**Kick-off memo: restaurant waiter robot**

Our dealers are asking for a robot that carries dishes from kitchen to table in small restaurants. It is a wheeled waiter figure with one tray. It has to look friendly, speak to guests, play music and stop for people in its way. Plan for 200 a year.

**Size.** The figure stands 1,600 mm tall. It may be no wider than 650 mm and must turn round inside a 1.1 m circle. Two people lift it into a van, so keep it under 55 kg.

**Work.** It carries 15 kg of dishes on a flat area of at least 420 x 280 mm, 900 to 1,050 mm above the floor. It travels at 0.6 m/s. From that speed it must stop within 0.3 m on a level floor.

**Floors.** Indoor, with ramps up to 1:12 and edges up to 5 mm. Floors are mopped during opening hours. Dealers lay our existing route kit: 30 mm magnetic tape with an RFID card at each table.

**Power.** 24 V, to suit the dealers' chargers. It runs a 12 hour day on one charge at an average of 40 W, and recharges within 10 hours.

**Safety.** Staff following the robot need a stop control within reach. One welded contact must not keep it driving. When it is switched off, it must hold on a ramp, yet one person must be able to push it aside on the level with 40 N.

**Care.** The surface under the dishes goes to the sink daily, without tools. Dealers replace batteries and electrical parts on site with hand tools, and must not come near a live terminal.

We build service machines in a small metal and plastics shop. We can't make hand-laid laminates, and 200 a year won't keep long-run moulds busy.

# The design

**Fifteen kilos held out in front**

The tray decides the balance. To be clear of the chest, its middle has to sit 281 mm ahead of the neck's axis. My budget was 45 kg, but adding up the pieces gives about 51, so I use 51 in the sums: 66 kg, or 647 N, with a full tray.

I first ask whether the arms should move. Nothing in the brief needs lifting, and each shoulder would have to hold (15 + 2.5) kg x 9.81 x 0.311 m / 2 = 27 N m all day. Fixed arms do the job, and all motion comes from the wheels.

Two driven wheels on one axle turn the robot about a point between them. A steered wheel would need room to manoeuvre. With the axle 60 mm ahead of the neck's axis, the tray's front corners sweep a circle of about 930 mm.

The energy is 12 h x 40 W = 480 Wh. Two 12 V, 26 Ah lead-acid blocks in series hold 624 Wh, so a day takes 77 %. A lithium pack of perhaps 4 kg is tempting, but the 13.2 kg of lead is also ballast. It stands low, behind the axle. Two steel bars of 1.5 kg each help it from under the chassis, 285 mm behind the front casters' contact. The loaded centre of mass then lies 8 mm behind the axle, about 490 mm up, and a 71 N brake stop tips with 35 N m. The front casters touch 113 mm ahead of the axle and the two tyres carry 177 N in that stop. Without the bars, the robot's 618 N would hold the rear down with (618 - 177) N x 0.113 m, about 50 N m; I'd count on 48, which is enough only while the load's centre lies less than about 90 mm ahead of the tray's middle. The bars add 29.5 N x 0.285 m, about 8 N m. That makes 56, and (56 - 35) N m / 147 N allows about 140 mm. With the light pack, some 30 N m would face 38, and the rear casters would lift. Lead it is.

**Grip on ramps and edges**

Four casters give stability, but rigid drive wheels between them would hang in the air at the foot of a ramp. There the front casters stand 113 / 12 = 9.4 mm up, and the line between the caster rows passes 9.4 x 232 / 345 = 6.3 mm above the drive wheels' contact. So each drive hangs on a folded steel swing arm that lets its wheel drop 10 mm and rise 8. A 1.8 mm wire spring pushes with 44 N at 148 mm from the pivot; the wheel is at 84 mm. With the drive's own weight, each tyre carries 106 N. Rubber washers on the spring's post end the travel, so there is nothing to adjust.

The arm trails from a pivot 42 mm above the floor. Each newton of forward thrust therefore adds 42 / 84 = 0.5 N to the tyre's load.

The casters are 50 mm. A 75 mm wheel doesn't fit under a chassis plate 65 mm above the floor. A 50 mm wheel at rest against a 5 mm edge needs 0.75 of its load as push, which comes to about 164 N for the front pair with a full tray. Dry tyres at a friction of 0.6 give 0.6 x 212 / 0.7 = 181 N. Wet ones at 0.3 give 75 N.

Each wheel has a 60 W brushless motor, a 30:1 gearhead and a 127 mm tyre. Rated torque is 4.5 N m, so the pair pushes 142 N, and 252 N at the 8 N m peak. A full robot on a 1:12 ramp needs 54 N plus rolling drag. At 100 rpm the tyre runs 0.66 m/s. The wheel sits straight on the gearhead's shaft: even half the full robot on one wheel is 324 N, against bearings rated for 450 N.

A folded aluminium skid under the front hem clears the floor by 7 mm. If the robot pitches forward, it lands on the skid after about 7 degrees.

**A mast inside a thin body**

The shells could carry the tray as far as stress goes. But the load would then pass through glued shoulders, and every body repair would disturb it. Instead a welded steel mast takes it, and the body stands round the mast on four hem screws.

The mast is 30 x 50 x 2 mm tube, deep side fore and aft. The tray's moment of about 47 N m bends it by 1 mm at the neck, and the deck's flex should bring that to about 2. The neck leaves 4 mm all round. A 30 mm square tube has less than a third of the stiffness and would use 3.7 mm in bending alone. The mast's foot and a heel behind it span the top deck almost from flange to flange.

Below are a 5 mm steel chassis and two 4 mm aluminium decks on turned pillars. The three plates are laser-cut, which needs no tooling at this volume, and the decks get folded flanges for stiffness.

Each arm hides a bent 20 mm square tube. Its stub slides into a bar on the mast and takes four M6 screws from behind, through the back panel's opening. Four rubber mounts carry the tray's 24 mm plywood core.

The body is vacuum-formed ABS, 3 mm, over simple plugs. That suits 200 a year and needs no laminating. It asks for halves that draw off the plug, so body and arms lean in 1.5 degrees from their partings. Thin strips lap the seams inside, and body, head and arms are each filled and painted before they meet the frame. The hands are rotomoulded, because a hollow hand with fingers is easier in one piece.

The tray's ABS top isn't screwed down. It lifts over a 4 mm lip, draws forward 16 mm from under the chest and goes to the sink.

**Stopping, and staying stopped**

A latching stop button on the back has two contacts. Each opens its own motor relay, and the relays are in series, so one welded contact can't keep the drivers fed. The same relays feed the spring brakes, which close without power: 2 x 0.06 N m x 30 / 0.8 / 0.0635 m = 71 N at the tyres. A release button feeds the brakes straight from the batteries while it is held.

A laser scanner looks out through a slot in the base. Three ultrasonic sensors sit under the tray and two look back. Tape sensors hang 21 mm above the floor, front and rear, with a card reader between them.

Each battery gets its fuse, terminal boots and shrouded plug on the bench, so dealers only handle plugs. The service hatch reaches up to 480 mm and carries no wires. One loom climbs the mast, a branch runs down the left arm, and in-line plugs part the leads to arm, tray, belly speaker and microphone.

Glued in, screen, speakers and microphone couldn't be changed on site. So the screen's frame has ears for four screws, and the chassis speaker has four through its rim, within a hex key's reach once the base's front is off. The mast stands close behind the belly speaker, so that one comes out forward, from under a grille screwed on from the front. The microphone is pushed into a rubber holder behind the visor.

**Building it**

Chassis fittings and drives come first, then rails, middle deck, and top deck with mast. The finished body goes down over the mast. Arms, back panel, tray, eyes and head follow, then the batteries from behind, the base covers and the tray's top. Service starts at the hatch: four screws, then the plugs and the strap, and the blocks slide out.

**Against the brief**

- Height 1,600 mm, width about 561 mm of 650, turning circle about 930 mm of 1,100: met.
- Mass: about 51 kg by adding up. That is over my own 45 and only 4 kg under the limit, so the first robot must be weighed.
- Tray: size and height met. The flat is about 468 x 308 mm against 420 x 280, and 964 mm up. With 15 kg, each arm tube bears up to 37 N m / 0.75 cm3 = 49 N/mm2 of the steel's 235; the top deck's stress round the mast's foot must be worked out before release. The load's centre may lie up to about 140 mm ahead of the tray's middle; further out, a brake stop lifts the rear casters. The rear tape sensor must be tested with the steel bars 30 mm ahead of it.
- Speed: met, 0.66 m/s against 0.6.
- Level stop: 11.9 J / 71 N = 0.17 m plus relay time, about 0.2 m; on wet tyres 11.9 J / 55 N = 0.22 m plus relay time, of 0.3 m allowed; to be tested.
- Ramp 1:12: climbing and holding met when dry, with 142 N of push and 71 N of brake against 54 N. Going down at full speed, a stop takes about 0.7 m. Wet tyres brake with about 55 N against the slope's 54, so a bare, freshly mopped ramp misses the target until it is dry. Dealers therefore lay grit strips on every ramp, with a wet friction of at least 71 / 177 = 0.4, and a route card that slows the descent to 0.3 m/s: 3 J / 17 N = 0.18 m plus relay time, to be tested with a full robot on a wet ramp.
- 5 mm edges: missed bare, met with a wedge strip at each, by calculation. A bare edge passes only dry and going forward, with 181 N against 164 at an assumed friction, to be tested. It is missed for a standing start on a wet floor, and in reverse, where the arms unload the tyres to 98 N of grip against some 170 needed. So dealers lay a strip 5 x 12 = 60 mm long at every edge, wet or dry. It lifts one pair of wheels at a time. Even with the casters' whole 647 - 212 = 435 N on one pair, that takes 435 / 12 = 36 N and about 10 N of rolling drag, and wet tyres give 75 N going forward and 55 in reverse.
- 12 hours: met with new batteries, 480 of 624 Wh; once a block has lost a quarter of its capacity, it isn't. Dealers therefore measure the blocks every month, down to the converter's 22.5 V cut-off, and change them at 85 %, or 530 Wh: a month's wear and the meter's error must fit into the 50 Wh above the day's need. Recharging in 10 hours: 20 Ah at the socket's 5 A takes 4 hours plus the slow end of the charge. Whether the dealers' chargers suit plug, current and diode must be asked, then tested.
- Route kit, speech, music and stopping for people: provided for, to be tested.
- Stop control: met for staff behind, 1,044 mm up; a guest in front can't reach it. One welded contact: met by the circuit, to be tested.
- Pushing aside: about 27 N expected, to be tested. It needs some charge left to open the brakes, which the 22.5 V cut-off leaves.
- Washing: met, the top comes off by hand.
- Mopping: tape sensors, card reader, chassis speaker and motors have no splash rating yet, and need one before release.
- Exchange on site: met, once both blocks are unplugged. New blocks leave our bench ready wired, and screen, speakers and microphone come out with hand tools like the other electrical parts.

Reversing stays open too: empty and in reverse, a brake stop lifts the front casters, so it backs up at only 0.2 m/s. Either the rear casters move back under a deeper base, or the buyer agrees to that speed; I have no answer yet.

The grit strips, the wedge strips and the ramps' route cards are laid on the floor with the route kit, so the model below doesn't show them. The existing kit lacks them: the buyer must still say whether dealers may lay them, and check the blocks monthly. Until then wet ramps, edges and ageing blocks aren't settled.

design.py (build123d, millimetres) builds the pieces and their assembly, and ends with product, the parts list, where each made piece names the folder of its shop programs. Its other words: bodies: what moves as one, the first standing still; joins: how the copies of a body hold; joints: a tree, each at 0 in the pose drawn; holds_by: the pair that keeps a setting, or hand, or load; stops: copies that meet at the end of a range; rolls: how it runs on the floor; springs: their two ends; cables: drawn only; order: each copy with the way it comes from, and how far; show: about six seconds of the product at work; along: threaded on before the wire is fixed; carries: the load of its use; yearly: how many are made in a year; spec: the ratings, loads, sizes and flows of such a product; drives: what moves each axis; tools: tool points with their payload. Part 1 of 4:

FILE: design.py
"""Waitress robot: a figure of formed shells on a steel mast, carried by a sprung two-wheel drive. It faces -y."""

import functools
import math

from build123d import *


# ---- Shells: body, head and arms are each bonded, filled, sanded and painted before they meet the frame.
HEIGHT = 1600
WALL = 3
DRAFT = 1.5
BOND = 0.1  # bond line
PAINT_T = 0.06
EDGE = 0.09  # each shell stops this short of a bonded seam
HEM_Z = 20
BASE_TOP = 300  # the base's front ends at the top deck, and comes off for service
HATCH_TOP = 480  # the hatch opens both decks to hand and driver
SEAM = 0.6
WAIST_Z = 920
NECK_Z = 1288
# height, half width, depth to the front, depth to the back, fullness of the front, of the back
FIGURE = [
    (0, 283, 243, 225, 2.7, 2.7),
    (170, 261, 232, 212, 2.7, 2.7),
    (380, 225, 202, 186, 2.6, 2.6),
    (580, 185, 160, 150, 2.5, 2.5),
    (760, 141, 112, 110, 2.4, 2.4),
    (860, 117, 89, 89, 2.3, 2.4),
    (925, 106, 87, 82, 2.4, 2.6),
    (970, 112, 102, 84, 2.6, 3),
    (1006, 124, 125, 87, 2.8, 3.6),
    (1041, 137, 145, 87, 2.9, 4.2),
    (1080, 152, 152, 87, 2.9, 4.5),
    (1110, 163, 146, 87, 2.8, 4.5),
    (1143, 173, 125, 87, 2.7, 4.5),
    (1177, 180, 98, 87, 2.7, 4.5),
    (1210, 178, 73, 80, 2.6, 4),
    (1230, 163, 61, 69, 2.5, 3.4),
    (1243, 122, 56, 60, 2.3, 2.6),
    (1255, 74, 54, 56, 2.1, 2.1),
    (1275, 55, 54, 54, 2, 2),
    (1310, 55, 54, 54, 2, 2),
]
BACK_Y = 87
FLANK_X = 143  # the flat that each arm sits on
FLANK_R = 6
SLOT_Z, SLOT_H, SLOT_Y = 181, 44, -67  # the scanner's slot: middle, height, centre of its round ends
SLOT_LIP, SLOT_GROOVE, SLOT_TRIM = 10, 5.5, 2  # its lips are rounded: a shallow groove is formed in the shell, and the groove's bottom is cut out
LINER_T = 1.5
FORMER_T, HEM_T = 6, 8
LEDGE_W, LEDGE_TAIL, LEDGE_SCREW = 14, (28, 72), (252, 36)  # the base's front is screwed from above, behind the hatch
REST_W, WAIST_OPENING = 22, (158, 100)
STRIP_W, STRIP_T = 24, 1.5  # a thin strip, pressed into the adhesive, laps each seam from inside
TAB_W, TAB_L, TAB_T, TAB_LAP, TAB_HOLE, TAB_BOND = 20, 30, 8, 12, 9, 0.3  # bonded behind an edge, with a threaded insert for a cover
HATCH_TAB_X, HATCH_SCREW = 100, (126, 130)  # the hatch is screwed from outside: at its top edge, and to the rear brackets (x, z)

# ---- Head
HEAD_R, HEAD_Z, CHIN_H, NECK_R, THROAT_R = 137, 1457, 159, 54, 16
VISOR_Z, VISOR_W, VISOR_H, VISOR_T = 1449, 222, 142, 2
VISOR_CORNER, VISOR_R = (100, 67), 18
VISOR_LAP, TAPE_T = 10, 0.2  # adhesive tape under visor and ear caps
EYE_X, EYE_Z, EYE_D, EYE_L = 51, 1451, 28, 26
EAR_Z, EAR_BACK, EAR_TIP, EAR_D, EAR_RING, EAR_WALL = 1466, 8, 162, 114, 141, 2
MIC_D, MIC_HOLDER_D, MIC_Z, SOUND_HOLE_D = 6, 9, 1416, 2  # behind a hole in the visor
EYE_BOARD, EYE_BOARD_Y, EYE_BOARD_PITCH = (92, 44), -92, (26, 13)  # passes through the neck as the head lifts off
SPIGOT, SPIGOT_PLAY, NECK_HOLE_D, NECK_SCREW_Z, NECK_SCREWS = (10, 14), 0.3, 5, 1295, (0, 135, 225)  # the neck former, in torso and head; screws under the scarf

# ---- Arms: front or upper edge (y, z), back or lower edge (y, z), depth outward and inward from the parting
ARM_X = 167
ARM = [
    (-25, 1168, 84, 1168, 49, 60),
    (-26, 1135, 85, 1135, 51, 46),
    (-21, 1083, 82, 1083, 50, 30),
    (-12, 1004, 79, 1004, 48, 22),
    (-10, 948, 76, 942, 47, 22),
    (-13, 927, 73, 895, 47, 22),
    (-20, 916, 54, 853, 47, 22),
    (-33, 910, 4, 836, 46, 22),
    (-66, 908, -62, 838, 45, 22),
    (-115, 908, -115, 848, 42, 21),
    (-170, 913, -170, 866, 39, 19),
    (-205, 917, -205, 875, 38, 18),
    (-220, 917, -220, 875, 38, 18),
]
ARM_FULL = 2.2
SHOULDER_DOME = 64
WRIST_Y, HAND_Z = -205, 896
# y, inner edge, middle, outer edge, half height, fullness, depth of the grooves between the fingers
HAND = [
    (-193, 149, 167, 205, 21, 2.2, 0),
    (-208, 149, 167, 205, 21, 2.2, 0),
    (-235, 147, 176, 220, 20, 2.7, 0),
    (-265, 146, 186, 238, 19, 3, 0),
    (-292, 146, 188, 240, 18, 3.1, 0),
    (-318, 147, 186, 226, 18, 3.2, 2.5),
    (-352, 149, 185, 221, 18, 3.2, 3),
    (-372, 152, 185, 218, 16, 3, 3),
]
FINGER_TIP = 22
ARM_HOLE_D, ARM_RIB_Z, ARM_LEAD, LEAD_HOLE_D = 44, 1010, (-140, 886), 14  # the lead's hole passes its plug; on the right it is a vent
ARM_STRIP = (5, 11)  # its laps on the inner and the outer half
ARM_STRIP_X = ARM_X + (ARM_STRIP[1] - ARM_STRIP[0]) / 2
ARM_LAND = 1.5  # the least wall round the opening toward the torso

# ---- Tray
TRAY_W, TRAY_D, TRAY_R, TRAY_Y, TRAY_Z, TRAY_H = 508, 348, 16, -281, 937, 38
TRAY_T, TRAY_RIM, TRAY_DRAFT, CORE_T = 3, 17, 3, 24
CORE_W, CORE_D, CORE_R = TRAY_W - 10, TRAY_D - 10, TRAY_R - TRAY_T
CORE_LIP, CORE_REBATE = 4, 16  # for washing, the top lifts over this lip, draws forward from under the chest, and comes off
RIBS, RIB_PITCH, RIB_W, RIB_H = 14, 21, 9, 0.8
BAND_H, BAND_T, BAND_Z = 25, 1, 6
BAND_BED, BAND_GAP = 0.2, 0.2  # a hoop, butt-welded at the back, that leans with the tray's wall and is bedded all over in food-grade sealant
FOOT_W, FOOT_H, FOOT_AT = 26, 32, (232, 152)  # the rear pair stands before the rebate
POCKET, POCKET_R, POCKET_FLOOR = (46, 118), 10, 4
POCKETS = [(x, y) for y in (-68, 68) for x in (-220, -130, -78, -26, 26, 78, 130, 220)]
CUSHION_D, CUSHION_H, CUSHION_Y = 20, 30, (-224, -334)
CUSHION_BORE, CUSHION_SEAT, CUSHION_HOLE = 16, 8, 7
SONARS = [(0, TRAY_Y - 153), (-112, TRAY_Y - 16), (112, TRAY_Y - 16)]
SONAR_D, SONAR_DROP, SONAR_SCREWS, SONAR_BRACKET = 18, 19, (14, 16), (42, 25, 33, 2)
PILOT_D, PILOT_DEPTH = 2.5, 14

# ---- Back panel and speaker
PANEL, PANEL_Z, PANEL_R, PANEL_T, PANEL_TAB_X = (144, 146), 1092, 16, 2, (48, 28)  # its opening; it unscrews with screen and buttons
PANEL_Y = BACK_Y - WALL - TAB_BOND  # its inner face, on the tabs
SCREEN_Z, SCREEN_CUT, SCREEN_CUT_R = 1107, (120, 76), 4
SCREEN_PITCH, SCREEN_EAR = (60, 96), (12, 108)  # the frame's ears pass between the buttons
BUTTON_Z = 1044  # the stop button stands 20 proud of the back
BUTTONS = [(0, 22.3), (-52, 19.2), (52, 19.2)]  # IEC 60947-5-1 hole for the stop button; power switch; brake release
SPEAKER_Z, SPEAKER_D, BEZEL_D, BEZEL_L, BEZEL_FACE, BEZEL_PROUD = 856, 66, 78, 20, 3, 4
SPEAKER_BASKET, SPEAKER_PCD = 46, 57
GRILLE_RINGS, GRILLE_PITCH, GRILLE_D = 3, 7, 4
CHARGE_D, CHARGE_RIM = 24, (30, 11)

# ---- Frame
CHASSIS_Z, CHASSIS_T = 65, 5
CHASSIS_TOP = CHASSIS_Z + CHASSIS_T
MID_Z, TOP_Z = 152, 298  # upper faces of the decks
DECK_T, DECK_FLANGE, DECK_R = 4, 28, 4
BAY_W, BAY_Y, BAY_R = 188, 28, 12  # the batteries stand through the middle deck
MID_X, MID_Y = 130, (-172, 152)
TOP_X, TOP_Y = 190, (-72, 130)
PILLAR_D, PILLAR_X, PILLAR_THREAD = 16, 108, 16
LOWER_PILLAR_Y, UPPER_PILLAR_Y = (-152, 135), (-26, 105)
LOWER_PILLAR_L, UPPER_PILLAR_L = MID_Z - DECK_T - CHASSIS_TOP, TOP_Z - DECK_T - MID_Z
MAST, MAST_DEPTH, MAST_WALL, MAST_TOP = 30, 50, 2, 1340  # its deep side takes the tray's moment
MAST_Y, MAST_FRONT = (MAST - MAST_DEPTH) / 2, MAST / 2 - MAST_DEPTH
MAST_PLAY = 4  # all round in the neck former; a full tray takes up 2, so that the body stands on its hem alone
FOOT_PLATE, FOOT_T, FOOT_PITCH, FOOT_Y, HEEL_L = (58, 176), 6, (34, 152), 29, 78  # foot and heel span the top deck from flange to flange
BAR_L, BAR_Y, BAR_Z = 150, MAST, 1140  # short enough for the waist to pass over it
STUB, STUB_WALL, STUB_END, STUB_SCREW_X, STUB_ROWS = 25, 3, 8, (22, 64), 12
STUB_SCREWS = [(x, s * STUB_ROWS / 2) for x in STUB_SCREW_X for s in (1, -1)]  # x, z: a row near each corner of the bar takes the tray's moment
TUBE, TUBE_WALL, TUBE_X, TUBE_R, TUBE_RISE = 20, 2, 178, 60, 8
TUBE_TOP, TUBE_KINK, TUBE_END = BAR_Z + 17, -192, -346
HEM_SCREWS = [(s * 180, y) for s in (1, -1) for y in (-36, 56)]
REAR_W, REAR_T, REAR_FOOT, REAR_SCREWS, REAR_GAP = 40, 3, 43, (10, 33), 7  # the rear brackets, and their gap to the hatch
REAR_SONAR_UP, CHARGE_UP = 46, 90  # above the hatch's screw
REAR_RELIEF, REAR_RELIEF_D = (8, -21), 7  # clears the tip of a castor's screw, on either side
GROMMET_D = 24
MID_GROMMETS, TOP_GROMMETS = [(17, -20), (-17, -20)], [(44, 72), (-44, 72)]
CHASSIS_WINDOWS = [((27, 80), (34, 116)), ((182, 58), (92, 50)), ((72, -142), (32, 32))]  # pairs that save weight: middle, size

# ---- Drive; lengths along the axle count from the gearhead's face
WHEEL_D, WHEEL_W, TRACK, AXLE_Y = 127, 32, 400, -60  # the axle lies 8 ahead of the loaded robot's centre of mass
AXLE_Z = WHEEL_D / 2
GEAR_X, GEAR_W, GEAR_L, GEAR_OFFSET, GEAR_PCD = 172, 80, 44, 13, 94  # 80 mm frame gearhead, whose own bearings carry the wheel
MOTOR_L, BRAKE_L, ENCODER_L, ENCODER_D = 40, 18, 16, 50
PILOT, COLLAR_D, SHAFT_D, SHAFT_L, SHAFT_THREAD = (34, 7), 20, 15, 35, 12
KEY_W, KEY_L, KEY_AT, KEY_FLOOR, KEY_ROOF = 5, 20, 21.5, 4.5, 9.8  # DIN 6885 A; floor in the shaft and roof in the hub, from the axis
HUB_AT, HUB_L = 8, 28
SWING_T, SWING_W, SWING_NOSE, SWING_BODY, SWING_TAIL = 5, 50, 28, 42, (AXLE_Y + 50, AXLE_Y + 78)
# The arm trails: each newton of thrust puts 42 / 84 N more on its tyre, and takes it off the castors
PIVOT_Y, PIVOT_Z, PIN_D, BUSH_D = AXLE_Y - 84, 42, 10, 12
FORK_W, FORK_L, FORK_T, FORK_SCREWS = SWING_W + 9, 28, 3, 26
PIN_L, PIN_HEAD, PIN_GROOVE = FORK_W + 5, (16, 3), (8, 1.05)  # DIN 6799 size 8
SPRING_X, SPRING_Y, PAD_Z = 148, sum(SWING_TAIL) / 2, 24
SPRING_Z = PAD_Z + SWING_T
# 44 N at the spring and the drive's own weight put 106 N on the tyre, and 83 N at the foot of a ramp; the post sets preload and both stops, with nothing to adjust
SPRING_D, SPRING_WIRE, SPRING_COILS, SPRING_L, SPRING_FREE = 26, 1.8, 6.5, CHASSIS_Z - SPRING_Z, 74
POST_D, POST_L, STEM_D, STEM_L, POST_THREAD = 20, 16, 10, 49, 12
STEM_SLOT, STEM_SLOT_Y = (19, 11.5), SPRING_Y + 1.5  # the stem leans back as the wheel drops
BUFFER_D, BUFFER_T = 20, 5
BUFFER_Z = (SPRING_Z + POST_L, SPRING_Z + POST_L + STEM_L - BUFFER_T)  # under and over the chassis
# The wheel rises 8 and drops 10: foot and crest of a 1:12 ramp ask for 6.3 going forward, and 7 in reverse
DROOP, BUMP = (round(math.degrees(math.atan(gap / (SPRING_Y + BUFFER_D / 2 - PIVOT_Y))), 1) for gap in (BUFFER_Z[1] - CHASSIS_TOP, CHASSIS_Z - BUFFER_Z[0] - BUFFER_T))
# The largest castors that swivel inside the hem; the route has no edge over 5 mm. Starting at one with a full tray takes 164 N of the
# drives' 252 N peak, and dry tyres (0.6) give 181 N. A brake stop tips with 35 N m, against the 56 N m that keep the rear castors down.
CASTERS = [(108, -187), (-108, -187), (146, 158), (-146, 158)]
CASTER_D, CASTER_W, CASTER_TRAIL, CASTER_PLATE, CASTER_PITCH = 50, 18, 14, 50, 38

# ---- Skid: the flat bar under the plinth's front. It guards the tape sensor, clears edge and ramp, and catches the figure if it pitches by 7 degrees
SKID_W, SKID_T, SKID_Y, SKID_Z = 150, 3, -232, 7
SKID_SOLE, SKID_LEG, SKID_SCREW = 18, 34, (50, -207)

# ---- Ballast: two lengths of 60 x 40 flat bar under the chassis give 8 of the 56 N m that keep the rear castors down. Their screws lie under the batteries, beside the pads
BALLAST, BALLAST_AT, BALLAST_SCREWS, BALLAST_THREAD = (80, 60, 40), (58, 112), (84, 34), 12

# ---- Electrics
BATTERY, BATTERY_Y, BATTERY_POLE = (181, 77, 167), (71, 148.5), 75
# Each block is wired on the bench, with a boot on each post, a fuse and a plug: in the robot, no tool comes near a live part
POLE_D, POLE_H, LUG_T, LUG_L, BOOT_D, BOOT_H, BOOT_L = 12, 6, 1, 16, 16, 14, 20
BLOCK_FUSE, BLOCK_FUSE_X = (28, 14, 18), 33
INLET, INLET_X, INLET_Z, INLET_PITCH, INLET_POLES = (24, 16, 16), 45, TOP_Z - 19, 36, 7  # the sockets, on the top deck's rear flange
PLUG_NOSE, PLUG_GRIP = (15, 8, 10), (18, 11, 16)
PAD, PAD_X = (30, 150, 4), 62
FOAM_T, FOAM_SQUEEZE = 10, 3  # under the strap
BATTERY_Z = CHASSIS_TOP + PAD[2]
BOX_T, BOX_W, BOX_Y, BOX_H, BOX_FOOT, BOX_SCREWS = 2, 186.6, (30, 186), 72, (42, 116), (106, (54, 104))
STRAP_T, STRAP_Y, STRAP_SCREW, STRAP_ENDS, TONGUE_W = 3, 187.5, 199, (20, 210), 50  # its front end lies in a slot of the box's tongue
RAIL_X, RAIL_Y, RAIL_L, RAIL_H, RAIL_PITCH = 172, 110, 112, 7.5, 102  # EN 60715 top hat, 35 x 7.5
MODULE_W, SLIM_W, MODULES_FROM, POLE_Y, POLE_Z = 18, 9, 132, 32, CHASSIS_TOP + 48
FUSE_X, BREAKER_X = (MODULES_FROM + (k + 0.5) * MODULE_W for k in range(2))
LOGIC_FUSE_X, CHARGE_FUSE_X, DIODE_X = (MODULES_FROM + 2 * MODULE_W + (k + 0.5) * SLIM_W for k in range(3))
RETURN_X = DIODE_X + (SLIM_W + MODULE_W) / 2
*RELAY_X, RESISTOR_X = (-MODULES_FROM - (k + 0.5) * MODULE_W for k in range(3))
PRECHARGE_X, BRAKE_FUSE_X, BRAKE_TERMINAL_X = (-MODULES_FROM - 3 * MODULE_W - (k + 0.5) * SLIM_W for k in range(3))
TAPE_Y, TAPE_Z, TAPE_SENSOR, TAPE_PITCH = (-196, 172), 21, (130, 17, 24), 100
TAPE_BRACKET, TAPE_SCREWS = (120, 28, CHASSIS_Z - TAPE_Z - 1, 2), (25, 18)
READER_AT, READER, READER_PITCH, READER_WINDOW = (0, -122), (70, 56, 16), 84, (44, 22)
MUSIC_AT = (0, AXLE_Y)
SCANNER_Y, SCANNER_D, SCANNER_H, SCANNER_PCD = -122, 76, 41, 56
DRIVER_AT, DRIVER, DRIVER_PITCH = [(66, -8), (-66, -8)], (58, 42, 26), 52
CONVERTER_AT, CONVERTER, CONVERTER_PITCH = (-138, 38), (44, 64, 22), 76
VOICE_AT, VOICE, VOICE_PITCH = (-84, 38), (40, 56, 16), 68
RADIO_AT, RADIO, RADIO_PITCH = (66, 106), (22, 44, 12), 56
BOARD_AT, BOARD, BOARD_T, BOARD_PITCH, STANDOFF_L = (112, 26), (100, 124), 1.6, (90, 114), 12
BOARD_Z = TOP_Z - DECK_T + STANDOFF_L
# the main board's JST sockets: leads with unlike pins differ in series or in poles, so that none fits another's socket
SOCKETS = {"supply": (-33, 52), "relay 1": (-23, 52), "relay 2": (-12, 52), "rail": (0, 52), "charger": (11, 52), "drive bus": (24, 52),
           "radio": (33, 28), "scanner": (33, 12), "voice": (33, -12), "relay 3": (-14, -22),
           "stop": (-30, -52), "screen": (-14, -52), "tray bus": (2, -52), "rear bus": (18, -52), "eyes": (32, -52)}
STALK_T, STALK_W, STALK_GAP, STALK_KNEE, STALK_SCREWS = 2, 44, 6, 1404, (1314, 1329)
CHASSIS_HOLDERS, TRAY_HOLDERS, HOLDER_DROP = [(0, 40), (0, 110)], [(12, -320), (-12, -320)], 4.5  # cable clips
LINK_D, LINK_L, LINK_RISE, MAST_LINK_Z, TRAY_LINK, STALK_LINK_Z = 10, 60, 7, (1060, 1000), (76, -160), 1436  # in-line plugs for arm, belly speaker, tray and microphone

CLEAR = {3: 3.4, 4: 4.5, 5: 5.5, 6: 6.6, 8: 9}
CLINCH = {4: (5.4, 7.9), 5: (6.4, 8.7)}  # shank, body
STANDOFF_D, INSERT_D, LEAD_IN = {3: 4.2, 4: 7.1}, 5, 0.8
EDGE_BREAK = 0.3  # routed on the chassis' cut edges, and ground on the tray band's; sheet metal pieces under 300 long are tumbled
LOW = (Align.CENTER, Align.CENTER, Align.MIN)
HIGH = (Align.CENTER, Align.CENTER, Align.MAX)


# ======== Sculpted surfaces


def blend(rows):
    """A curve through the rows that never overshoots them, as a function of the way along it, and its length."""
    steps = [math.hypot(*sorted(abs(v - u) for u, v in zip(a, b))[-2:]) for a, b in zip(rows, rows[1:])]
    rates = [[(v - u) / h for u, v in zip(a, b)] for a, b, h in zip(rows, rows[1:], steps)]
    slopes = [rates[0], *([2 * p * q / (p + q) if p * q > 0 else 0 for p, q in zip(a, b)] for a, b in zip(rates, rates[1:])), rates[-1]]

    @functools.cache
    def row(s):
        k = 0
        while k < len(steps) - 1 and s > steps[k]:
            s, k = s - steps[k], k + 1
        t, h = s / steps[k], steps[k]
        return [(1 + 2 * t) * (1 - t) ** 2 * a + t * (1 - t) ** 2 * h * p + t * t * (3 - 2 * t) * b + t * t * (t - 1) * h * q
                for a, b, p, q in zip(rows[k], rows[k + 1], slopes[k], slopes[k + 1])]

    return row, sum(steps)


def solve(function, value, low, high):
    """Where a rising function has that value."""
    for _ in range(26):
        middle = (low + high) / 2
        low, high = (middle, high) if function(middle) < value else (low, middle)
    return middle


def half_oval(a, width, depth, fullness):
    """A point of a half section that leans in from its parting by the draft, and runs on past it."""
    c, s = math.cos(a), math.sin(a)
    r = (abs(c) ** fullness + max(s, 0) ** fullness) ** (-1 / fullness)
    return (width - math.tan(math.radians(DRAFT)) * depth * r * s) * r * c, depth * r * s


def outward(surface, s, a):
    return (surface(s, a + 0.01) - surface(s, a - 0.01)).cross(surface(s + 0.5, a) - surface(s - 0.5, a)).normalized()


def beneath(surface, s, a, depth):
    return surface(s, a) - outward(surface, s, a) * depth


def lofted(surface, start, end, step, depth, angles, closed=False):
    """The solid whose skin lies that deep under the surface."""
    count, sections = round((end - start) / step), []
    for k in range(count + 1):
        s = start + (end - start) * k / count
        points = [beneath(surface, s, a, depth) for a in angles]
        if k in (0, count):
            square = (surface(s, 0) - surface(s, 1.5)).cross(surface(s, 3) - surface(s, 1.5)).normalized()
            level = sum(p.dot(square) for p in points) / len(points)
            points = [p + square * (level - p.dot(square)) for p in points]
        curve = Edge.make_spline(points, periodic=closed, parameters=list(range(len(points) + closed)))
        sections.append(Wire([curve] if closed else [curve, Edge.make_line(points[-1], points[0])]))
    return Solid.make_loft(sections)


def half_turn(count, past):
    return [math.pi * k / count for k in range(-past, count + past + 1)]


DOME = (0.14, 0.25, 0.4, 0.55, 0.7, 0.83, 0.93)  # sizes of the sections that close a round end
figure_row, FIGURE_L = blend(FIGURE)


def figure(side):
    """The front (-1) or the back (1) of base, skirt and torso."""
    def surface(s, a):
        z, width, front, back, full_front, full_back = figure_row(s)
        x, y = half_oval(a, width, *((front, full_front) if side < 0 else (back, full_back)))
        return Vector(side * x, side * y, z)
    return surface


def at_height(z):
    return solve(lambda s: figure_row(s)[0], z, 0, FIGURE_L)


@functools.cache
def figure_skin(side, z0, z1, depth):
    step, count = (11, 28) if z1 > WAIST_Z else (17, 20) if z1 > BASE_TOP else (35, 20)
    return lofted(figure(side), at_height(z0 - 19), at_height(z1 + 19), step, depth, half_turn(count, 2))


def girth(side, z, depth, a):
    """The point at height z that lies that deep under the figure's skin."""
    near = at_height(z)
    return beneath(figure(side), solve(lambda s: beneath(figure(side), s, a, depth).Z, z, near - 15, near + 15), a, depth)


def arcs(points):
    return [Edge.make_three_point_arc(*points[k:k + 3]) for k in range(0, len(points) - 2, 2)]


@functools.cache
def half_plan(side, z, depth):
    points = [girth(side, z, depth, a) for a in half_turn(20, 0)]
    width = min(abs(girth(s, z, depth, 0).X) for s in (1, -1))
    return [Vector(side * width, 0), *(Vector(p.X, p.Y) for p in points[1:-1]), Vector(-side * width, 0)]


def plan(z, depth):
    """The figure's section at height z, that deep under its skin."""
    return Face(Wire(arcs(half_plan(1, z, depth)) + arcs(half_plan(-1, z, depth))))


def on_figure(side, z, x=0):
    """The plane that touches the front or back at that height and x; its x is level."""
    s = at_height(z)
    a = solve(lambda a: -side * figure(side)(s, a).X, -side * x, 0, math.pi)
    normal = outward(figure(side), s, a)
    return Plane(figure(side)(s, a), Vector(0, 0, 1).cross(normal), normal)


def dome_row(size):
    front, z, back, _, out, inward = ARM[0]
    middle, half, top = (front + back) / 2, (back - front) / 2 * size, z + SHOULDER_DOME * math.sqrt(1 - size * size)
    return middle - half, top, middle + half, top, out * size, inward * size ** 0.6  # the inner half runs on level to the torso's shoulder


arm_row, ARM_L = blend([*map(dome_row, DOME), *ARM])


def along_arm(z):
    return solve(lambda s: -arm_row(s)[1], -z, 0, ARM_L / 2)


def arm(side):
    """The outer (1) or inner (-1) half of the left arm."""
    def surface(s, a):
        y0, z0, y1, z1, out, inward = arm_row(s)
        across = Vector(0, y1 - y0, z1 - z0) / 2
        u, x = half_oval(a, across.length, out if side > 0 else inward, ARM_FULL)
        return Vector(ARM_X + side * x, (y0 + y1) / 2, (z0 + z1) / 2) + across.normalized() * (side * u)
    return surface


@functools.cache
def arm_skin(side, depth):
    return lofted(arm(side), 0, ARM_L, 12, depth, half_turn(14, 2))


def tip_row(size):
    y, x0, middle, x1, half, fullness, groove = HAND[-1]
    return y - FINGER_TIP * math.sqrt(1 - size * size), middle + (x0 - middle) * size, middle, middle + (x1 - middle) * size, half * size, fullness, groove * size ** 3


hand_row, HAND_L = blend([*HAND, *map(tip_row, DOME[:1:-1])])


def hand(s, a):
    """The left hand, palm up, with its thumb outward."""
    y, x0, middle, x1, half, fullness, groove = hand_row(s)
    c, n = math.cos(a), math.sin(a)
    r = (abs(c) ** fullness + abs(n) ** fullness) ** (-1 / fullness)
    x = middle + r * c * (x1 - middle if c > 0 else middle - x0)
    between_fingers = math.cos(4 * math.pi * (x - x0) / (x1 - x0)) ** 2 * (1 - (r * c) ** 4)
    return Vector(x, y, HAND_Z + r * n * (half - groove * between_fingers))


@functools.cache
def hand_skin(depth):
    return lofted(hand, 0, HAND_L, 8, depth, [math.tau * (k + 12) / 48 for k in range(48)], closed=True)


def head_line(t, depth=0):
    """Radius and height of the head, t degrees down from its crown."""
    def egg(t):
        c, s = math.cos(math.radians(t)), math.sin(math.radians(t))
        return Vector(HEAD_R * s, HEAD_Z + c * ((HEIGHT - HEAD_Z) * (1 + c) + CHIN_H * (1 - c)) / 2)
    return egg(t) - (egg(t + 0.1) - egg(t - 0.1)).normalized().rotate(Axis.Z, 90) * depth


def head_angle(z):
    return solve(lambda t: -head_line(t).Y, -z, 0, 180)


def face_depth(x, z, depth):
    """How far before the parting the face lies, that deep under its skin."""
    return math.sqrt(head_line(solve(lambda t: -head_line(t, depth).Y, -z, 0, 180), depth).X ** 2 - x * x)


def on_head(z, turn):
    """The plane that touches the head at height z, that many degrees round from the front."""
    skin, under = (Vector(0, -p.X, p.Y).rotate(Axis.Z, turn) for p in (head_line(head_angle(z), d) for d in (0, 1)))
    return Plane(skin, Vector(1, 0, 0).rotate(Axis.Z, turn), skin - under)


def on_neck(turn):
    out = Vector(0, -1, 0).rotate(Axis.Z, turn)
    return Plane(out * NECK_R + (0, 0, NECK_SCREW_Z), (0, 0, 1), out)


@functools.cache
def head_skin(side, depth, bottom=NECK_Z):
    """The front (-1) or back (1) half of the head with its neck, that deep under the skin."""
    with BuildPart() as part:
        with BuildSketch(Plane.XZ):
            with BuildLine():
                chin = solve(lambda t: -head_line(t, -THROAT_R).X, -NECK_R - THROAT_R, 90, 180)
                crown = [head_line(chin * k / 16, depth) for k in range(17)]
                neck = Vector(NECK_R - depth, head_line(chin, -THROAT_R).Y)
                Spline(*crown, tangents=[(1, 0), head_line(chin + 0.1) - head_line(chin - 0.1)])
                TangentArc(neck, crown[-1], tangent=(0, 1))
                Polyline(neck, (neck.X, bottom), (0, bottom), crown[0])
            make_face()
        revolve(axis=Axis((0, 0, 0), (0, 0, side)), revolution_arc=180)
    return part.part


def visor_outline(margin=0):
    """The visor seen from the front: a barrel with round corners."""
    (cx, cz), half_w, half_h = VISOR_CORNER, VISOR_W / 2, VISOR_H / 2
    with BuildSketch() as sketch:
        with BuildLine():
            for s in (1, -1):
                ThreePointArc((s * cx, -cz), (s * half_w, 0), (s * cx, cz))
                ThreePointArc((-cx, s * cz), (0, s * half_h), (cx, s * cz))
        make_face()
        fillet(sketch.vertices(), VISOR_R)
        if margin:
            offset(amount=margin)
    return Pos(0, VISOR_Z) * sketch.sketch


def folded(points, t, r):
    """The section of a bent sheet that lies to the left of the line through the points; r is the inside radius, or one for each bend."""
    line = [Vector(p) for p in points]
    left = [(b - a).normalized().rotate(Axis.Z, 90) for a, b in zip(line, line[1:])]
    other = [p + m * t for p, m in zip(line, [left[0], *((m + n) / (1 + m.dot(n)) for m, n in zip(left, left[1:])), left[-1]])]
    face = Face(Wire.make_polygon(line + other[::-1]))
    for k, inside in enumerate(r if isinstance(r, list) else [r] * (len(line) - 2), 1):
        turns_left = left[k - 1].cross(left[k]).Z > 0
        for corner, radius in ((line[k], inside + t * turns_left), (other[k], inside + t * (not turns_left))):
            face = face.fillet_2d(radius, [face.vertices().sort_by_distance(corner)[0]])
    return face


def laid_along(curve, stations):
    """The section of a seam strip to the left of a curve: flat where it touches at each station, and rolled between."""
    points, ways = [curve(s) for s in stations], [(curve(s + 0.5) - curve(s - 0.5)).normalized() for s in stations]
    ways = [way * math.copysign(1, stations[-1] - stations[0]) for way in ways]
    corners, radii = [], []
    for p, q, u, v in zip(points, points[1:], ways, ways[1:]):
        corners.append(p + u * ((q - p).cross(v).Z / u.cross(v).Z))
        leg = min((corners[-1] - p).length, (corners[-1] - q).length) - STRIP_T
        radii.append(int(leg / math.tan(math.radians(u.get_angle(v)) / 2) - STRIP_T))
    return folded([points[0], *corners, points[-1]], STRIP_T, radii)


def both(points):
    return [(s * x, y) for x, y in points for s in (1, -1)]


def square(at, pitch, along_y=None):
    return [(at[0] + i * pitch / 2, at[1] + j * (along_y or pitch) / 2) for i in (1, -1) for j in (1, -1)]


def pair(at, dx, dy):
    return [(at[0] + s * dx / 2, at[1] + s * dy / 2) for s in (1, -1)]


def ring(at, pcd, count, start):
    return [(at[0] + pcd / 2 * math.cos(a), at[1] + pcd / 2 * math.sin(a)) for a in (math.radians(start + 360 * k / count) for k in range(count))]


# ======== Shells

SPEAKER_SEAT = on_figure(-1, SPEAKER_Z)
REAR_SEATS = [on_figure(1, HATCH_SCREW[1], s * HATCH_SCREW[0]) for s in (1, -1)]
HATCH_SEATS = [on_figure(1, HATCH_TOP + SEAM + TAB_LAP + TAB_HOLE - TAB_L, s * HATCH_TAB_X) for s in (1, -1)]
# the hatch carries no lead: sensors and charge socket stay on the frame, and look through it
HATCH_HOLES = [*((seat, CLEAR[4] + 1) for seat in REAR_SEATS + HATCH_SEATS),
               *((Plane(seat * Pos(0, REAR_SONAR_UP)), SONAR_D + 3) for seat in REAR_SEATS), (Plane(REAR_SEATS[0] * Pos(0, CHARGE_UP)), CHARGE_RIM[0] + 3)]
NECK_SEATS = [on_neck(turn) for turn in NECK_SCREWS]
EYE_SEATS = [on_head(EYE_Z, s * math.degrees(math.asin(EYE_X / (HEAD_R + VISOR_T)))) for s in (1, -1)]
SOUND_SEAT = on_head(MIC_Z, 0).offset(TAPE_T + VISOR_T)


@functools.cache
def figure_body(side, z0, z1, depth, past):
    """A slice of the figure, solid to that depth under its skin, that runs on past its edges; the torso has a flat on each flank."""
    ends = max(past, 2 * past)
    with BuildPart() as part:
        with Locations((0, side * (150 - past), z0 - ends)):
            Box(600, 300, z1 - z0 + 2 * ends, align=LOW)
        add(figure_skin(side, z0, z1, depth), mode=Mode.INTERSECT)
        if z1 > WAIST_Z:
            lean = math.tan(math.radians(DRAFT))
            for s in (1, -1):
                flank = Plane((s * (FLANK_X - depth), 0, 0), (0, 0, 1), (s, side * lean, 0))
                split(bisect_by=flank, keep=Keep.BOTTOM)
                flat = part.faces().filter_by(flank).sort_by(Axis(flank.origin, flank.z_dir))[-1]
                fillet([e for e in flat.edges() if e.geom_type != GeomType.LINE], FLANK_R - depth)
    return part.part


def figure_shell(side, z0, z1):
    with BuildPart() as part:
        add(figure_body(side, z0, z1, 0, -EDGE))
        add(figure_body(side, z0, z1, WALL, 4), mode=Mode.SUBTRACT)
    return part.part


def scanner_slot(height):
    with BuildPart() as part:
        with BuildSketch(Plane.YZ):
            with Locations((SLOT_Y - 100, SLOT_Z)):
                SlotCenterToCenter(200, height)
        extrude(amount=300, both=True)
    return part.part


def slotted_base(depth, past):
    """The base's front with the slot's round lips, solid to that depth under its skin."""
    with BuildPart() as part:
        add(figure_body(-1, HEM_Z, BASE_TOP, depth, past))
        add(scanner_slot(SLOT_H + 2 * (depth - SLOT_TRIM)), mode=Mode.SUBTRACT)
        fillet([e for e in part.edges() if e.geom_type != GeomType.LINE and abs(e.center().Z - SLOT_Z) < SLOT_H and e.center().Y < SLOT_Y / 2], SLOT_LIP - depth)
    return part.part


def base_room(past):
    """The inside of the base's front as it is formed, with the groove's bottom still in it."""
    with BuildPart() as part:
        add(slotted_base(WALL, past))
        add(figure_body(-1, HEM_Z, BASE_TOP, SLOT_GROOVE + WALL, 0))
    return part.part


def make_base_front():
    with BuildPart() as part:
        add(slotted_base(0, -EDGE))
        add(base_room(4), mode=Mode.SUBTRACT)
        add(scanner_slot(SLOT_H), mode=Mode.SUBTRACT)
    return part.part


def make_service_hatch():
    with BuildPart() as part:
        add(figure_shell(1, HEM_Z, HATCH_TOP))
        for seat, d in HATCH_HOLES:
            with Locations(seat):
                Cylinder(d / 2, 20, mode=Mode.SUBTRACT)
    return part.part


def make_skirt_front():
    with BuildPart() as part:
        add(figure_shell(-1, BASE_TOP + SEAM, WAIST_Z))
        with Locations(SPEAKER_SEAT):
            Cylinder(BEZEL_D / 2 + BOND, 40, mode=Mode.SUBTRACT)
    return part.part


def make_skirt_back():
    return figure_shell(1, HATCH_TOP + SEAM, WAIST_Z)


def make_torso_front():
    return figure_shell(-1, WAIST_Z, NECK_Z)


def make_torso_back():
    with BuildPart() as part:
        add(figure_shell(1, WAIST_Z, NECK_Z))
        with BuildSketch(Plane.XZ.offset(-BACK_Y - 1)):  # for the back panel
            with Locations((0, PANEL_Z)):
                RectangleRounded(*PANEL, PANEL_R)
        extrude(amount=4 * WALL, mode=Mode.SUBTRACT)
        with BuildSketch(Plane.YZ):  # for the arms' stubs and the tray's lead
            with Locations((BAR_Y, BAR_Z)):
                Circle(ARM_HOLE_D / 2)
        extrude(amount=200, both=True, mode=Mode.SUBTRACT)
    return part.part


def head_shell(screws):
    """A half of the head, facing the front, with holes that many degrees round its neck."""
    with BuildPart() as part:
        add(head_skin(-1, 0, NECK_Z + EDGE))
        split(bisect_by=Plane((0, -EDGE, 0), z_dir=(0, -1, 0)))
        add(head_skin(-1, WALL), mode=Mode.SUBTRACT)
        with Locations(*map(on_neck, screws)):
            Cylinder(NECK_HOLE_D / 2, 4 * WALL, mode=Mode.SUBTRACT)
    return part.part


def make_head_back():
    return mirror(head_shell([180 - turn for turn in NECK_SCREWS[1:]]), Plane.XZ)


def make_head_front():
    with BuildPart() as part:
        add(head_shell(NECK_SCREWS[:1]))
        extrude(Plane.XZ * visor_outline(-VISOR_LAP), amount=200, mode=Mode.SUBTRACT)
    return part.part


def make_visor():
    with BuildPart() as part:
        extrude(Plane.XZ * visor_outline(), amount=200)
        add(head_skin(-1, -TAPE_T - VISOR_T), mode=Mode.INTERSECT)
        add(head_skin(-1, -TAPE_T), mode=Mode.SUBTRACT)
        with Locations(*EYE_SEATS):
            Cylinder(EYE_D / 2 + BOND, 12, mode=Mode.SUBTRACT)
        with Locations(SOUND_SEAT):
            Cylinder(SOUND_HOLE_D / 2, 12, mode=Mode.SUBTRACT)
    return part.part


def make_ear_cap():
    """Its axis is +x; its rim follows the head."""
    rim, step = EAR_D / 2, EAR_D / 2 - 8
    with BuildPart() as part:
        with BuildSketch(Plane.XY.offset(EAR_Z)):
            with BuildLine():
                Polyline((EAR_RING + 2, step - 3), (EAR_RING + 0.5, step - 2), (EAR_RING, step), (EAR_RING - 11, rim), (EAR_RING - 26, rim),
                         (EAR_RING - 26, rim - 4), (EAR_RING - 9, rim - 4), (EAR_RING - 2, step - 3), (EAR_RING - 0.5, step - 4))
                Line((EAR_TIP, 0), (EAR_TIP - EAR_WALL, 0))
                TangentArc((EAR_TIP, 0), (EAR_RING + 2, step - 3), tangent=(0, 1))
                TangentArc((EAR_TIP - EAR_WALL, 0), (EAR_RING - 0.5, step - 4), tangent=(0, 1))
            make_face()
        revolve(axis=Axis((0, 0, EAR_Z), (1, 0, 0)))
        add(Rot(0, 0, 90) * head_skin(-1, -TAPE_T), mode=Mode.SUBTRACT)
    return part.part


def arm_opening():
    """The left arm's opening toward the torso, in y and z: trimmed back to where the wall is thick enough."""
    def inside(s, a):
        return beneath(arm(-1), s, a, WALL)

    level, widest = FLANK_X + SEAM + ARM_LAND, along_arm(ARM[0][1])
    top = solve(lambda s: -inside(s, math.pi / 2).X, -level, 0, widest)
    tip = solve(lambda s: inside(s, math.pi / 2).X, level, widest, ARM_L / 2)
    rows = [top + (tip - top) * (1 - math.cos(a)) / 2 for a in half_turn(12, 0)]
    front = [inside(s, solve(lambda a: inside(s, a).X, level, math.pi / 2, math.pi)) for s in rows]
    back = [inside(s, solve(lambda a: -inside(s, a).X, -level, 0, math.pi / 2)) for s in rows[-2:0:-1]]
    return Face(Wire(arcs([Vector(p.Y, p.Z) for p in front + back + front[:1]])))


def arm_shell(side):
    with BuildPart() as part:
        start, end = (ARM_X + EDGE, ARM_X + 60) if side > 0 else (FLANK_X + SEAM, ARM_X - EDGE)
        with Locations((start, WRIST_Y + EDGE, 800)):
            Box(end - start, 320, 460, align=Align.MIN)
        add(arm_skin(side, 0), mode=Mode.INTERSECT)
        add(arm_skin(side, WALL), mode=Mode.SUBTRACT)
        if side < 0:
            with BuildSketch(Plane.YZ):
                add(arm_opening())
                with Locations(ARM_LEAD):  # the lead to the tray's sensors, or a vent
                    Circle(LEAD_HOLE_D / 2)
            extrude(amount=ARM_X, mode=Mode.SUBTRACT)
    return part.part


@functools.cache
def make_left_arm_outer():
    return arm_shell(1)


@functools.cache
def make_left_arm_inner():
    return arm_shell(-1)


def make_right_arm_outer():
    return mirror(make_left_arm_outer(), Plane.YZ)


def make_right_arm_inner():
    return mirror(make_left_arm_inner(), Plane.YZ)


@functools.cache
def make_left_hand():
    with BuildPart() as part:
        add(hand_skin(0))
        add(hand_skin(WALL), mode=Mode.SUBTRACT)
        split(bisect_by=Plane.XZ.offset(-WRIST_Y))
        with Locations(*[(TUBE_X, y, HAND_Z) for y in CUSHION_Y]):
            Cylinder(CUSHION_D / 2 + 1, 30, align=LOW, mode=Mode.SUBTRACT)
    return part.part


def make_right_hand():
    return mirror(make_left_hand(), Plane.YZ)


def make_scarf():
    """A neckerchief, wound twice and knotted at the back."""
    # height, half width, half depth, tilt of the fold about x, about y
    folds = [(1256, 74, 68, 14, 0), (1266, 68, 66, 11, 2), (1276, 62, 61, 8, 4), (1286, 63, 62, 5, 4), (1297, 60, 60, 2, 2), (1308, 60, 60, 0, 0)]
    with BuildPart() as part:
        for z, width, depth, about_x, about_y in folds:
            with BuildSketch(Plane.XY.offset(z).rotated((about_x, about_y, 0))):
                Ellipse(width, depth)
        loft()
        with Locations((0, 66, 1282)):
            Sphere(12)
        for s in (1, -1):
            tail = Plane((s * 3, 70, 1282), (1, -s * 0.5, 0), (s * 0.5, 1, -0.45))
            for along, width, depth in ((0, 5, 4), (18, 11, 5), (38, 15, 4), (58, 8, 3), (70, 2, 1)):
                with BuildSketch(tail.offset(along)):
                    Ellipse(depth, width)
            loft()
        for side in (1, -1):
            add(lofted(figure(side), at_height(1205), FIGURE_L, 11, -0.3, half_turn(28, 1)), mode=Mode.SUBTRACT)
            add(head_skin(side, -BOND, NECK_Z - 8), mode=Mode.SUBTRACT)
    return part.part


# ======== Formers, ledges and fittings of the shells


def make_slot_liner():
    """Floor, round back and ceiling of the scanner's slot, from one sheet."""
    r, widths = SLOT_H / 2, []
    with BuildPart() as part:
        for z in (SLOT_Z - r - LINER_T, SLOT_Z + r):
            with BuildSketch(Plane.XY.offset(z)) as sheet:
                add(plan(z + LINER_T, SLOT_GROOVE + WALL + BOND))
                with Locations((0, SLOT_Y - 150)):
                    Rectangle(600, 300, mode=Mode.INTERSECT)
            widths.append((max(v.X for v in sheet.sketch_local.vertices()), z + LINER_T / 2))
            extrude(amount=LINER_T)
        with BuildPart() as back:
            with BuildSketch(Plane.YZ):
                with Locations((SLOT_Y, SLOT_Z)):
                    Circle(r + LINER_T)
                    Circle(r, mode=Mode.SUBTRACT)
                    Rectangle(2 * r, 4 * r, align=(Align.MIN, Align.CENTER), mode=Mode.INTERSECT)
            extrude(amount=300, both=True)
            (x0, z0), (x1, z1) = widths
            for s in (1, -1):
                split(bisect_by=Plane((s * x0, 0, z0), (0, 1, 0), (s * (z1 - z0), 0, x0 - x1)), keep=Keep.BOTTOM)
            with Locations((0, SLOT_Y, SLOT_Z)):
                Box(SCANNER_D + 4, 100, 100, mode=Mode.SUBTRACT)
        with BuildSketch(Plane.XY.offset(SLOT_Z - r)):  # open to the back, so that the cover slides on past the scanner
            with Locations((0, SCANNER_Y + 50)):
                SlotCenterToCenter(100, SCANNER_D + 4, rotation=90)
        extrude(amount=-LINER_T, mode=Mode.SUBTRACT)
    return part.part


def make_front_ledge():
    """Lies on the chassis; its tails reach back behind the hatch."""
    with BuildPart() as part:
        with BuildSketch():
            add(plan(CHASSIS_TOP + FORMER_T, WALL + BOND))
            add(plan(CHASSIS_TOP + FORMER_T, WALL + LEDGE_W), mode=Mode.SUBTRACT)
            with Locations((0, -150)):
                Rectangle(600, 300, mode=Mode.INTERSECT)
            with Locations(*both([(LEDGE_SCREW[0], LEDGE_SCREW[1] + LEDGE_TAIL[0] / 2)])):
                RectangleRounded(*LEDGE_TAIL, 8, align=(Align.CENTER, Align.MAX))
            with Locations(*both([LEDGE_SCREW])):  # wide, so that the seams can be set
                Circle(CLEAR[6] / 2, mode=Mode.SUBTRACT)
        extrude(amount=FORMER_T)
    return part.part


def make_hem_former():
    with BuildPart() as part:
        with BuildSketch():
            add(plan(TOP_Z + HEM_T, WALL + BOND))
            with BuildSketch(mode=Mode.SUBTRACT):
                add(plan(TOP_Z + HEM_T, WALL + 35))
                Rectangle(2 * HEM_SCREWS[0][0] - 24, 500, mode=Mode.INTERSECT)
            with Locations(*HEM_SCREWS):
                Circle(CLEAR[6] / 2, mode=Mode.SUBTRACT)
        extrude(amount=HEM_T)
    return part.part


REST_TOP = HATCH_TOP + SEAM + FORMER_T / 2


def make_hatch_rest():
    """Stiffens the skirt's edge over the hatch, and backs the hatch."""
    with BuildPart() as part:
        with BuildSketch():
            add(plan(REST_TOP, WALL + BOND))
            add(plan(REST_TOP, WALL + REST_W), mode=Mode.SUBTRACT)
            with Locations((0, 151 + STRIP_W / 2)):
                Rectangle(600, 300, mode=Mode.INTERSECT)
            for seat in HATCH_SEATS:  # notches for the tabs
                with Locations(Location((seat.origin.X, seat.origin.Y), Vector(1, 0).get_signed_angle(seat.x_dir, Vector(0, 0, 1)))):
                    Rectangle(TAB_W + 2, 2 * (WALL + TAB_T + 4), mode=Mode.SUBTRACT)
        extrude(amount=FORMER_T)
    return part.part


def make_waist_former():
    with BuildPart() as part:
        with BuildSketch():
            add(plan(WAIST_Z, WALL + BOND))
            RectangleRounded(*WAIST_OPENING, 8, mode=Mode.SUBTRACT)  # passes over mast, loom and shoulder bar
        extrude(amount=FORMER_T)
    return part.part


INSERT_SEATS = [seat.offset(-WALL - SPIGOT_PLAY - 0.1) for seat in NECK_SEATS]


def make_neck_former():
    """Bonded into the torso's neck; the head slips over its spigot, and the mast through its middle."""
    with BuildPart() as part:
        for z, depth in ((NECK_Z - SPIGOT[0], WALL + SEAM), (NECK_Z, WALL + BOND)):
            with BuildSketch(Plane.XY.offset(z)):
                add(plan(NECK_Z, depth))
        loft(ruled=True)
        with Locations((0, 0, NECK_Z)):
            Cylinder(NECK_R - WALL - SPIGOT_PLAY, SPIGOT[1], align=LOW)
        chamfer(part.edges().sort_by(Axis.Z)[-1], 1)
        with BuildSketch(Plane.XY.offset(NECK_Z)):
            with Locations((0, MAST_Y)):
                Rectangle(MAST + 2 * MAST_PLAY, MAST_DEPTH + 2 * MAST_PLAY)
        extrude(amount=MAST, both=True, mode=Mode.SUBTRACT)
        chamfer(part.edges().filter_by(GeomType.LINE).group_by(Axis.Z)[0], 2)
        with BuildSketch(Plane.XY.offset(NECK_Z)):
            with Locations((0, 30)):  # leads to the head
                SlotOverall(30, 14)
        extrude(amount=MAST, both=True, mode=Mode.SUBTRACT)
        with Locations(*INSERT_SEATS):
            Cylinder(INSERT_D / 2, 20, mode=Mode.SUBTRACT)
    return part.part


def make_screw_tab():
    """Its insert is at the origin; it reaches along +y under the shell that it is bonded to."""
    with BuildPart() as part:
        with BuildSketch():
            with Locations((0, TAB_L / 2 - TAB_HOLE)):
                RectangleRounded(TAB_W, TAB_L, 3)
            Circle(INSERT_D / 2, mode=Mode.SUBTRACT)
        extrude(amount=TAB_T)
    return part.part


PANEL_SCREWS = [(s * x, way * (PANEL[1] / 2 + TAB_LAP + TAB_HOLE - TAB_L)) for x, way in zip(PANEL_TAB_X, (1, -1)) for s in (1, -1)]
SCREEN_HOLES = square((0, 0), *SCREEN_PITCH)


def make_back_panel():
    """x and y are the robot's x and z."""
    with BuildPart() as part:
        with BuildSketch():
            RectangleRounded(*(size - 2 * SEAM for size in PANEL), PANEL_R - SEAM)
            with Locations((0, SCREEN_Z - PANEL_Z)):
                RectangleRounded(*SCREEN_CUT, SCREEN_CUT_R, mode=Mode.SUBTRACT)
            for x, d in BUTTONS:
                with Locations((x, BUTTON_Z - PANEL_Z)):
                    Circle(d / 2, mode=Mode.SUBTRACT)
            with Locations(*[(x, SCREEN_Z - PANEL_Z + z) for x, z in SCREEN_HOLES]):
                Circle(CLINCH[4][0] / 2, mode=Mode.SUBTRACT)
            with Locations(*PANEL_SCREWS):
                Circle(CLEAR[5] / 2, mode=Mode.SUBTRACT)
        extrude(amount=PANEL_T)
    return part.part


def figure_seam(s):
    """Where the edges of a strip meet the inside of the figure's left flank, in x and z."""
    def edge(side):
        a = solve(lambda a: abs(figure(side)(s, a).Y), STRIP_W / 2, 0, 1)
        p = beneath(figure(side), s, a, WALL + BOND)
        return Vector(abs(p.X), p.Z)

    p = min(edge(1), edge(-1), key=lambda p: p.X)
    return Vector(min(p.X, FLANK_X - WALL - BOND - math.tan(math.radians(DRAFT)) * STRIP_W / 2) if p.Y > WAIST_Z else p.X, p.Y)


def arm_seam(edge):
    """The same for the left arm's front (-1) or back (1) seam, in y and z."""
    def lap(s, side, width):
        a = solve(lambda a: abs(arm(side)(s, a).X - ARM_X), width + 1, 0, 1.5)
        p = beneath(arm(side), s, a if side * edge > 0 else math.pi - a, WALL + BOND)
        return Vector(p.Y, p.Z)

    def curve(s):
        y0, z0, y1, z1, *_ = arm_row(s)
        return min((lap(s, side, width) for side, width in zip((-1, 1), ARM_STRIP)), key=lambda p: (p - Vector(y0 + y1, z0 + z1) / 2).length)
    return curve


def strip(plane, curve, stations, width=STRIP_W):
    with BuildPart() as part:
        with BuildSketch(plane):
            add(laid_along(curve, stations))
        extrude(amount=width / 2, both=True)
    return part.part


def figure_strip(*heights):
    return strip(Plane.XZ, figure_seam, [at_height(z) for z in heights])


def make_base_strip():
    return figure_strip(CHASSIS_TOP + FORMER_T + 4, TOP_Z - 8)


def make_skirt_strip():
    return figure_strip(TOP_Z + HEM_T + 4, 460, 670, 850, WAIST_Z - 6)


def make_torso_strip():
    return figure_strip(WAIST_Z + 6, 960, 1046, 1224, 1241, 1249, NECK_Z - SPIGOT[0] - 6)


def head_seam(t):
    r, z, _ = head_line(t, WALL + BOND)
    return Vector(math.sqrt(r ** 2 - (STRIP_W / 2) ** 2), z)

def make_head_strip():
    return strip(Plane.XZ, head_seam, [148, 120, 90, 60, 30, 8])


def make_front_arm_strip():
    return strip(Plane.YZ, arm_seam(-1), [110, 200, 350, 460, 600, 710, 820], sum(ARM_STRIP))


def make_back_arm_strip():
    return strip(Plane.YZ, arm_seam(1), [800, 760, 610, 590, 540, 500, 470, 230, 190, 110], sum(ARM_STRIP))


def arm_bore(s):
    """Points round the inside of the left arm, the first of them twice."""
    points = [beneath(arm(side), s, a, WALL + 0.15) for side in (1, -1) for a in half_turn(16, 0)[:-1]]
    return points + points[:1]


def make_arm_rib():
    """Holds the upper arm on its tube; the slot lets it on, and the lead through."""
    with BuildPart() as part:
        with BuildSketch():
            add(Face(Wire(arcs([Vector(p.X - TUBE_X, p.Y - BAR_Y) for p in arm_bore(along_arm(ARM_RIB_Z))]))))
            for edge in (-1, 1):  # flats that clear the seam strips
                with Locations((ARM_X - TUBE_X - ARM_STRIP[0] - 1, arm_seam(edge)(along_arm(ARM_RIB_Z)).X - BAR_Y - edge * (STRIP_T + 0.6))):
                    Rectangle(80, 20, align=(Align.MIN, Align.MIN if edge > 0 else Align.MAX), mode=Mode.SUBTRACT)
            with Locations((-TUBE, 0)):
                RectangleRounded(3 * TUBE + 0.3, TUBE + 0.3, TUBE_WALL, mode=Mode.SUBTRACT)
        extrude(amount=FORMER_T)
    return part.part


def make_wrist_rib():
    """Straddles the joint of forearm and hand; x and y are the left arm's x and z, from the middle of its tube."""
    wrist = solve(lambda s: -arm_row(s)[0], -WRIST_Y + FORMER_T / 2, ARM_L - 60, ARM_L)
    with BuildPart() as part:
        with BuildSketch():
            add(Face(Wire(arcs([Vector(p.X - TUBE_X, p.Z - HAND_Z) for p in arm_bore(wrist)]))))
            RectangleRounded(TUBE + 0.3, TUBE + 0.3, TUBE_WALL, mode=Mode.SUBTRACT)
        extrude(amount=FORMER_T)
    return part.part


def make_eye_lens():
    with BuildPart() as part:
        Cylinder(EYE_D / 2, EYE_L, align=HIGH)
        chamfer(part.edges().filter_by(GeomType.CIRCLE), 0.5)
    return part.part


GRILLE = [(0, 0), *(p for k in range(1, GRILLE_RINGS + 1) for p in ring((0, 0), 2 * k * GRILLE_PITCH, 6 * k, 0))]


SPEAKER_HOLES = ring((0, 0), SPEAKER_PCD, 4, 45)


def make_speaker_bezel():
    """Bonded into the skirt; speaker and grille are screwed into it from the front."""
    with BuildPart() as part:
        Cylinder(BEZEL_D / 2, BEZEL_L, align=HIGH)
        fillet(part.edges().filter_by(GeomType.CIRCLE).sort_by(Axis.Z)[-1], 2)
        Cylinder(SPEAKER_D / 2 + 2, 3 * BEZEL_FACE, align=HIGH, mode=Mode.SUBTRACT)
        Hole(SPEAKER_BASKET / 2 + 0.5)
        with Locations(*SPEAKER_HOLES):
            Hole(INSERT_D / 2)
    return part.part


def make_speaker_grille():
    """Its rim clamps the speaker in the bezel."""
    with BuildPart() as part:
        Cylinder(SPEAKER_D / 2 + 1.7, 2 * BEZEL_FACE, align=HIGH)
        with Locations((0, 0, -BEZEL_FACE)):
            Cylinder(SPEAKER_BASKET / 2 + 1, BEZEL_L, align=HIGH, mode=Mode.SUBTRACT)
        with Locations(*GRILLE):
            Hole(GRILLE_D / 2)
        with Locations(*SPEAKER_HOLES):
            Hole(CLEAR[4] / 2)
    return part.part


EYE_STANDOFFS = pair((0, EYE_BOARD_PITCH[1]), EYE_BOARD_PITCH[0], 0)


def make_eye_stalk():
    back, foot = EYE_BOARD_Y + STALK_GAP, MAST_FRONT - STALK_T
    with BuildPart() as part:
        with BuildSketch(Plane.YZ):
            add(folded([(back, EYE_Z + 26), (back, STALK_KNEE), (foot, MAST_TOP), (foot, STALK_SCREWS[0] - 8)], STALK_T, STALK_T))
        extrude(amount=STALK_W / 2, both=True)
        with BuildSketch(Plane.XZ):
            with Locations(*[(0, z) for z in STALK_SCREWS]):
                Circle(CLEAR[4] / 2)
            with Locations(*[(x, EYE_Z + z) for x, z in EYE_STANDOFFS]):
                Circle(STANDOFF_D[3] / 2)
        extrude(amount=-EYE_BOARD_Y, mode=Mode.SUBTRACT)
    return part.part


# ======== Tray


def tray_block(margin, height):
    """A block whose drafted sides lie that far outside the tray's."""
    with BuildPart() as part:
        with BuildSketch():
            Rectangle(*(size + 2 * margin / math.cos(math.radians(TRAY_DRAFT)) for size in (TRAY_W, TRAY_D)))
        extrude(amount=height, taper=TRAY_DRAFT)
        fillet(part.edges().filter_by_position(Axis.Z, 1, height - 1), TRAY_R + margin)
    return part.part


def tray_form(grow):
    """The tray's top as a solid: its inside, or with grow its outside."""
    less = TRAY_T - grow
    with BuildPart() as part:
        add(tray_block(-less, TRAY_H - less))
        with BuildSketch(Plane.XY.offset(CORE_T + grow)):
            RectangleRounded(TRAY_W - 2 * TRAY_RIM + 1.5 * less, TRAY_D - 2 * TRAY_RIM + 1.5 * less, 8 + 0.75 * less)
        extrude(amount=TRAY_H, taper=-15, mode=Mode.SUBTRACT)
        fillet(part.edges().group_by(Axis.Z)[-1], 2 + grow)
        fillet(part.edges().filter_by_position(Axis.Z, CORE_T + grow - 0.01, CORE_T + grow + 0.01), 6 - grow)
        with BuildSketch(Plane.XY.offset(CORE_T + grow)):  # ribs against sliding plates
            with GridLocations(0, RIB_PITCH, 1, RIBS):
                SlotOverall(TRAY_W - 4 * TRAY_RIM, RIB_W)
        extrude(amount=RIB_H, taper=70)
    return part.part


def make_tray_top():
    with BuildPart() as part:
        add(tray_form(TRAY_T))
        add(tray_form(0), mode=Mode.SUBTRACT)
    return part.part


CUSHIONS = both([(TUBE_X, y) for y in CUSHION_Y])
FEET = both([(FOOT_AT[0], FOOT_AT[1] - CORE_REBATE + 3), (FOOT_AT[0], -FOOT_AT[1])])
SONAR_PILOTS = [p for x, y in SONARS for p in pair((x, y + SONAR_SCREWS[1] - TRAY_Y), 2 * SONAR_SCREWS[0], 0)]


def make_tray_core():
    with BuildPart() as part:
        with BuildSketch():
            RectangleRounded(CORE_W, CORE_D, CORE_R)
        extrude(amount=CORE_LIP)
        with BuildSketch():
            with Locations((0, -CORE_REBATE / 2)):
                RectangleRounded(CORE_W, CORE_D - CORE_REBATE, CORE_R)
        extrude(amount=CORE_T)
        with BuildSketch(Plane.XY.offset(POCKET_FLOOR)):
            with Locations(*POCKETS):
                RectangleRounded(*POCKET, POCKET_R)
        extrude(amount=CORE_T, mode=Mode.SUBTRACT)
        with Locations(*[(x, y - TRAY_Y, CORE_T) for x, y in CUSHIONS]):
            CounterBoreHole(CUSHION_HOLE / 2, CUSHION_BORE / 2, CORE_T - CUSHION_SEAT)
        with Locations(*FEET, *SONAR_PILOTS):
            Cylinder(PILOT_D / 2, PILOT_DEPTH, align=LOW, mode=Mode.SUBTRACT)
    return part.part


def band_hoop():
    """The tray's band as it is rolled."""
    with BuildPart() as part:
        add(tray_block(BAND_BED + BAND_T, BAND_Z + BAND_H))
        add(tray_block(BAND_BED, TRAY_H), mode=Mode.SUBTRACT)
        split(bisect_by=Plane.XY.offset(BAND_Z))
        with Locations((0, TRAY_D / 2)):  # the weld's gap, behind the tray
            Box(BAND_GAP, 10, TRAY_H, align=LOW, mode=Mode.SUBTRACT)
    return part.part
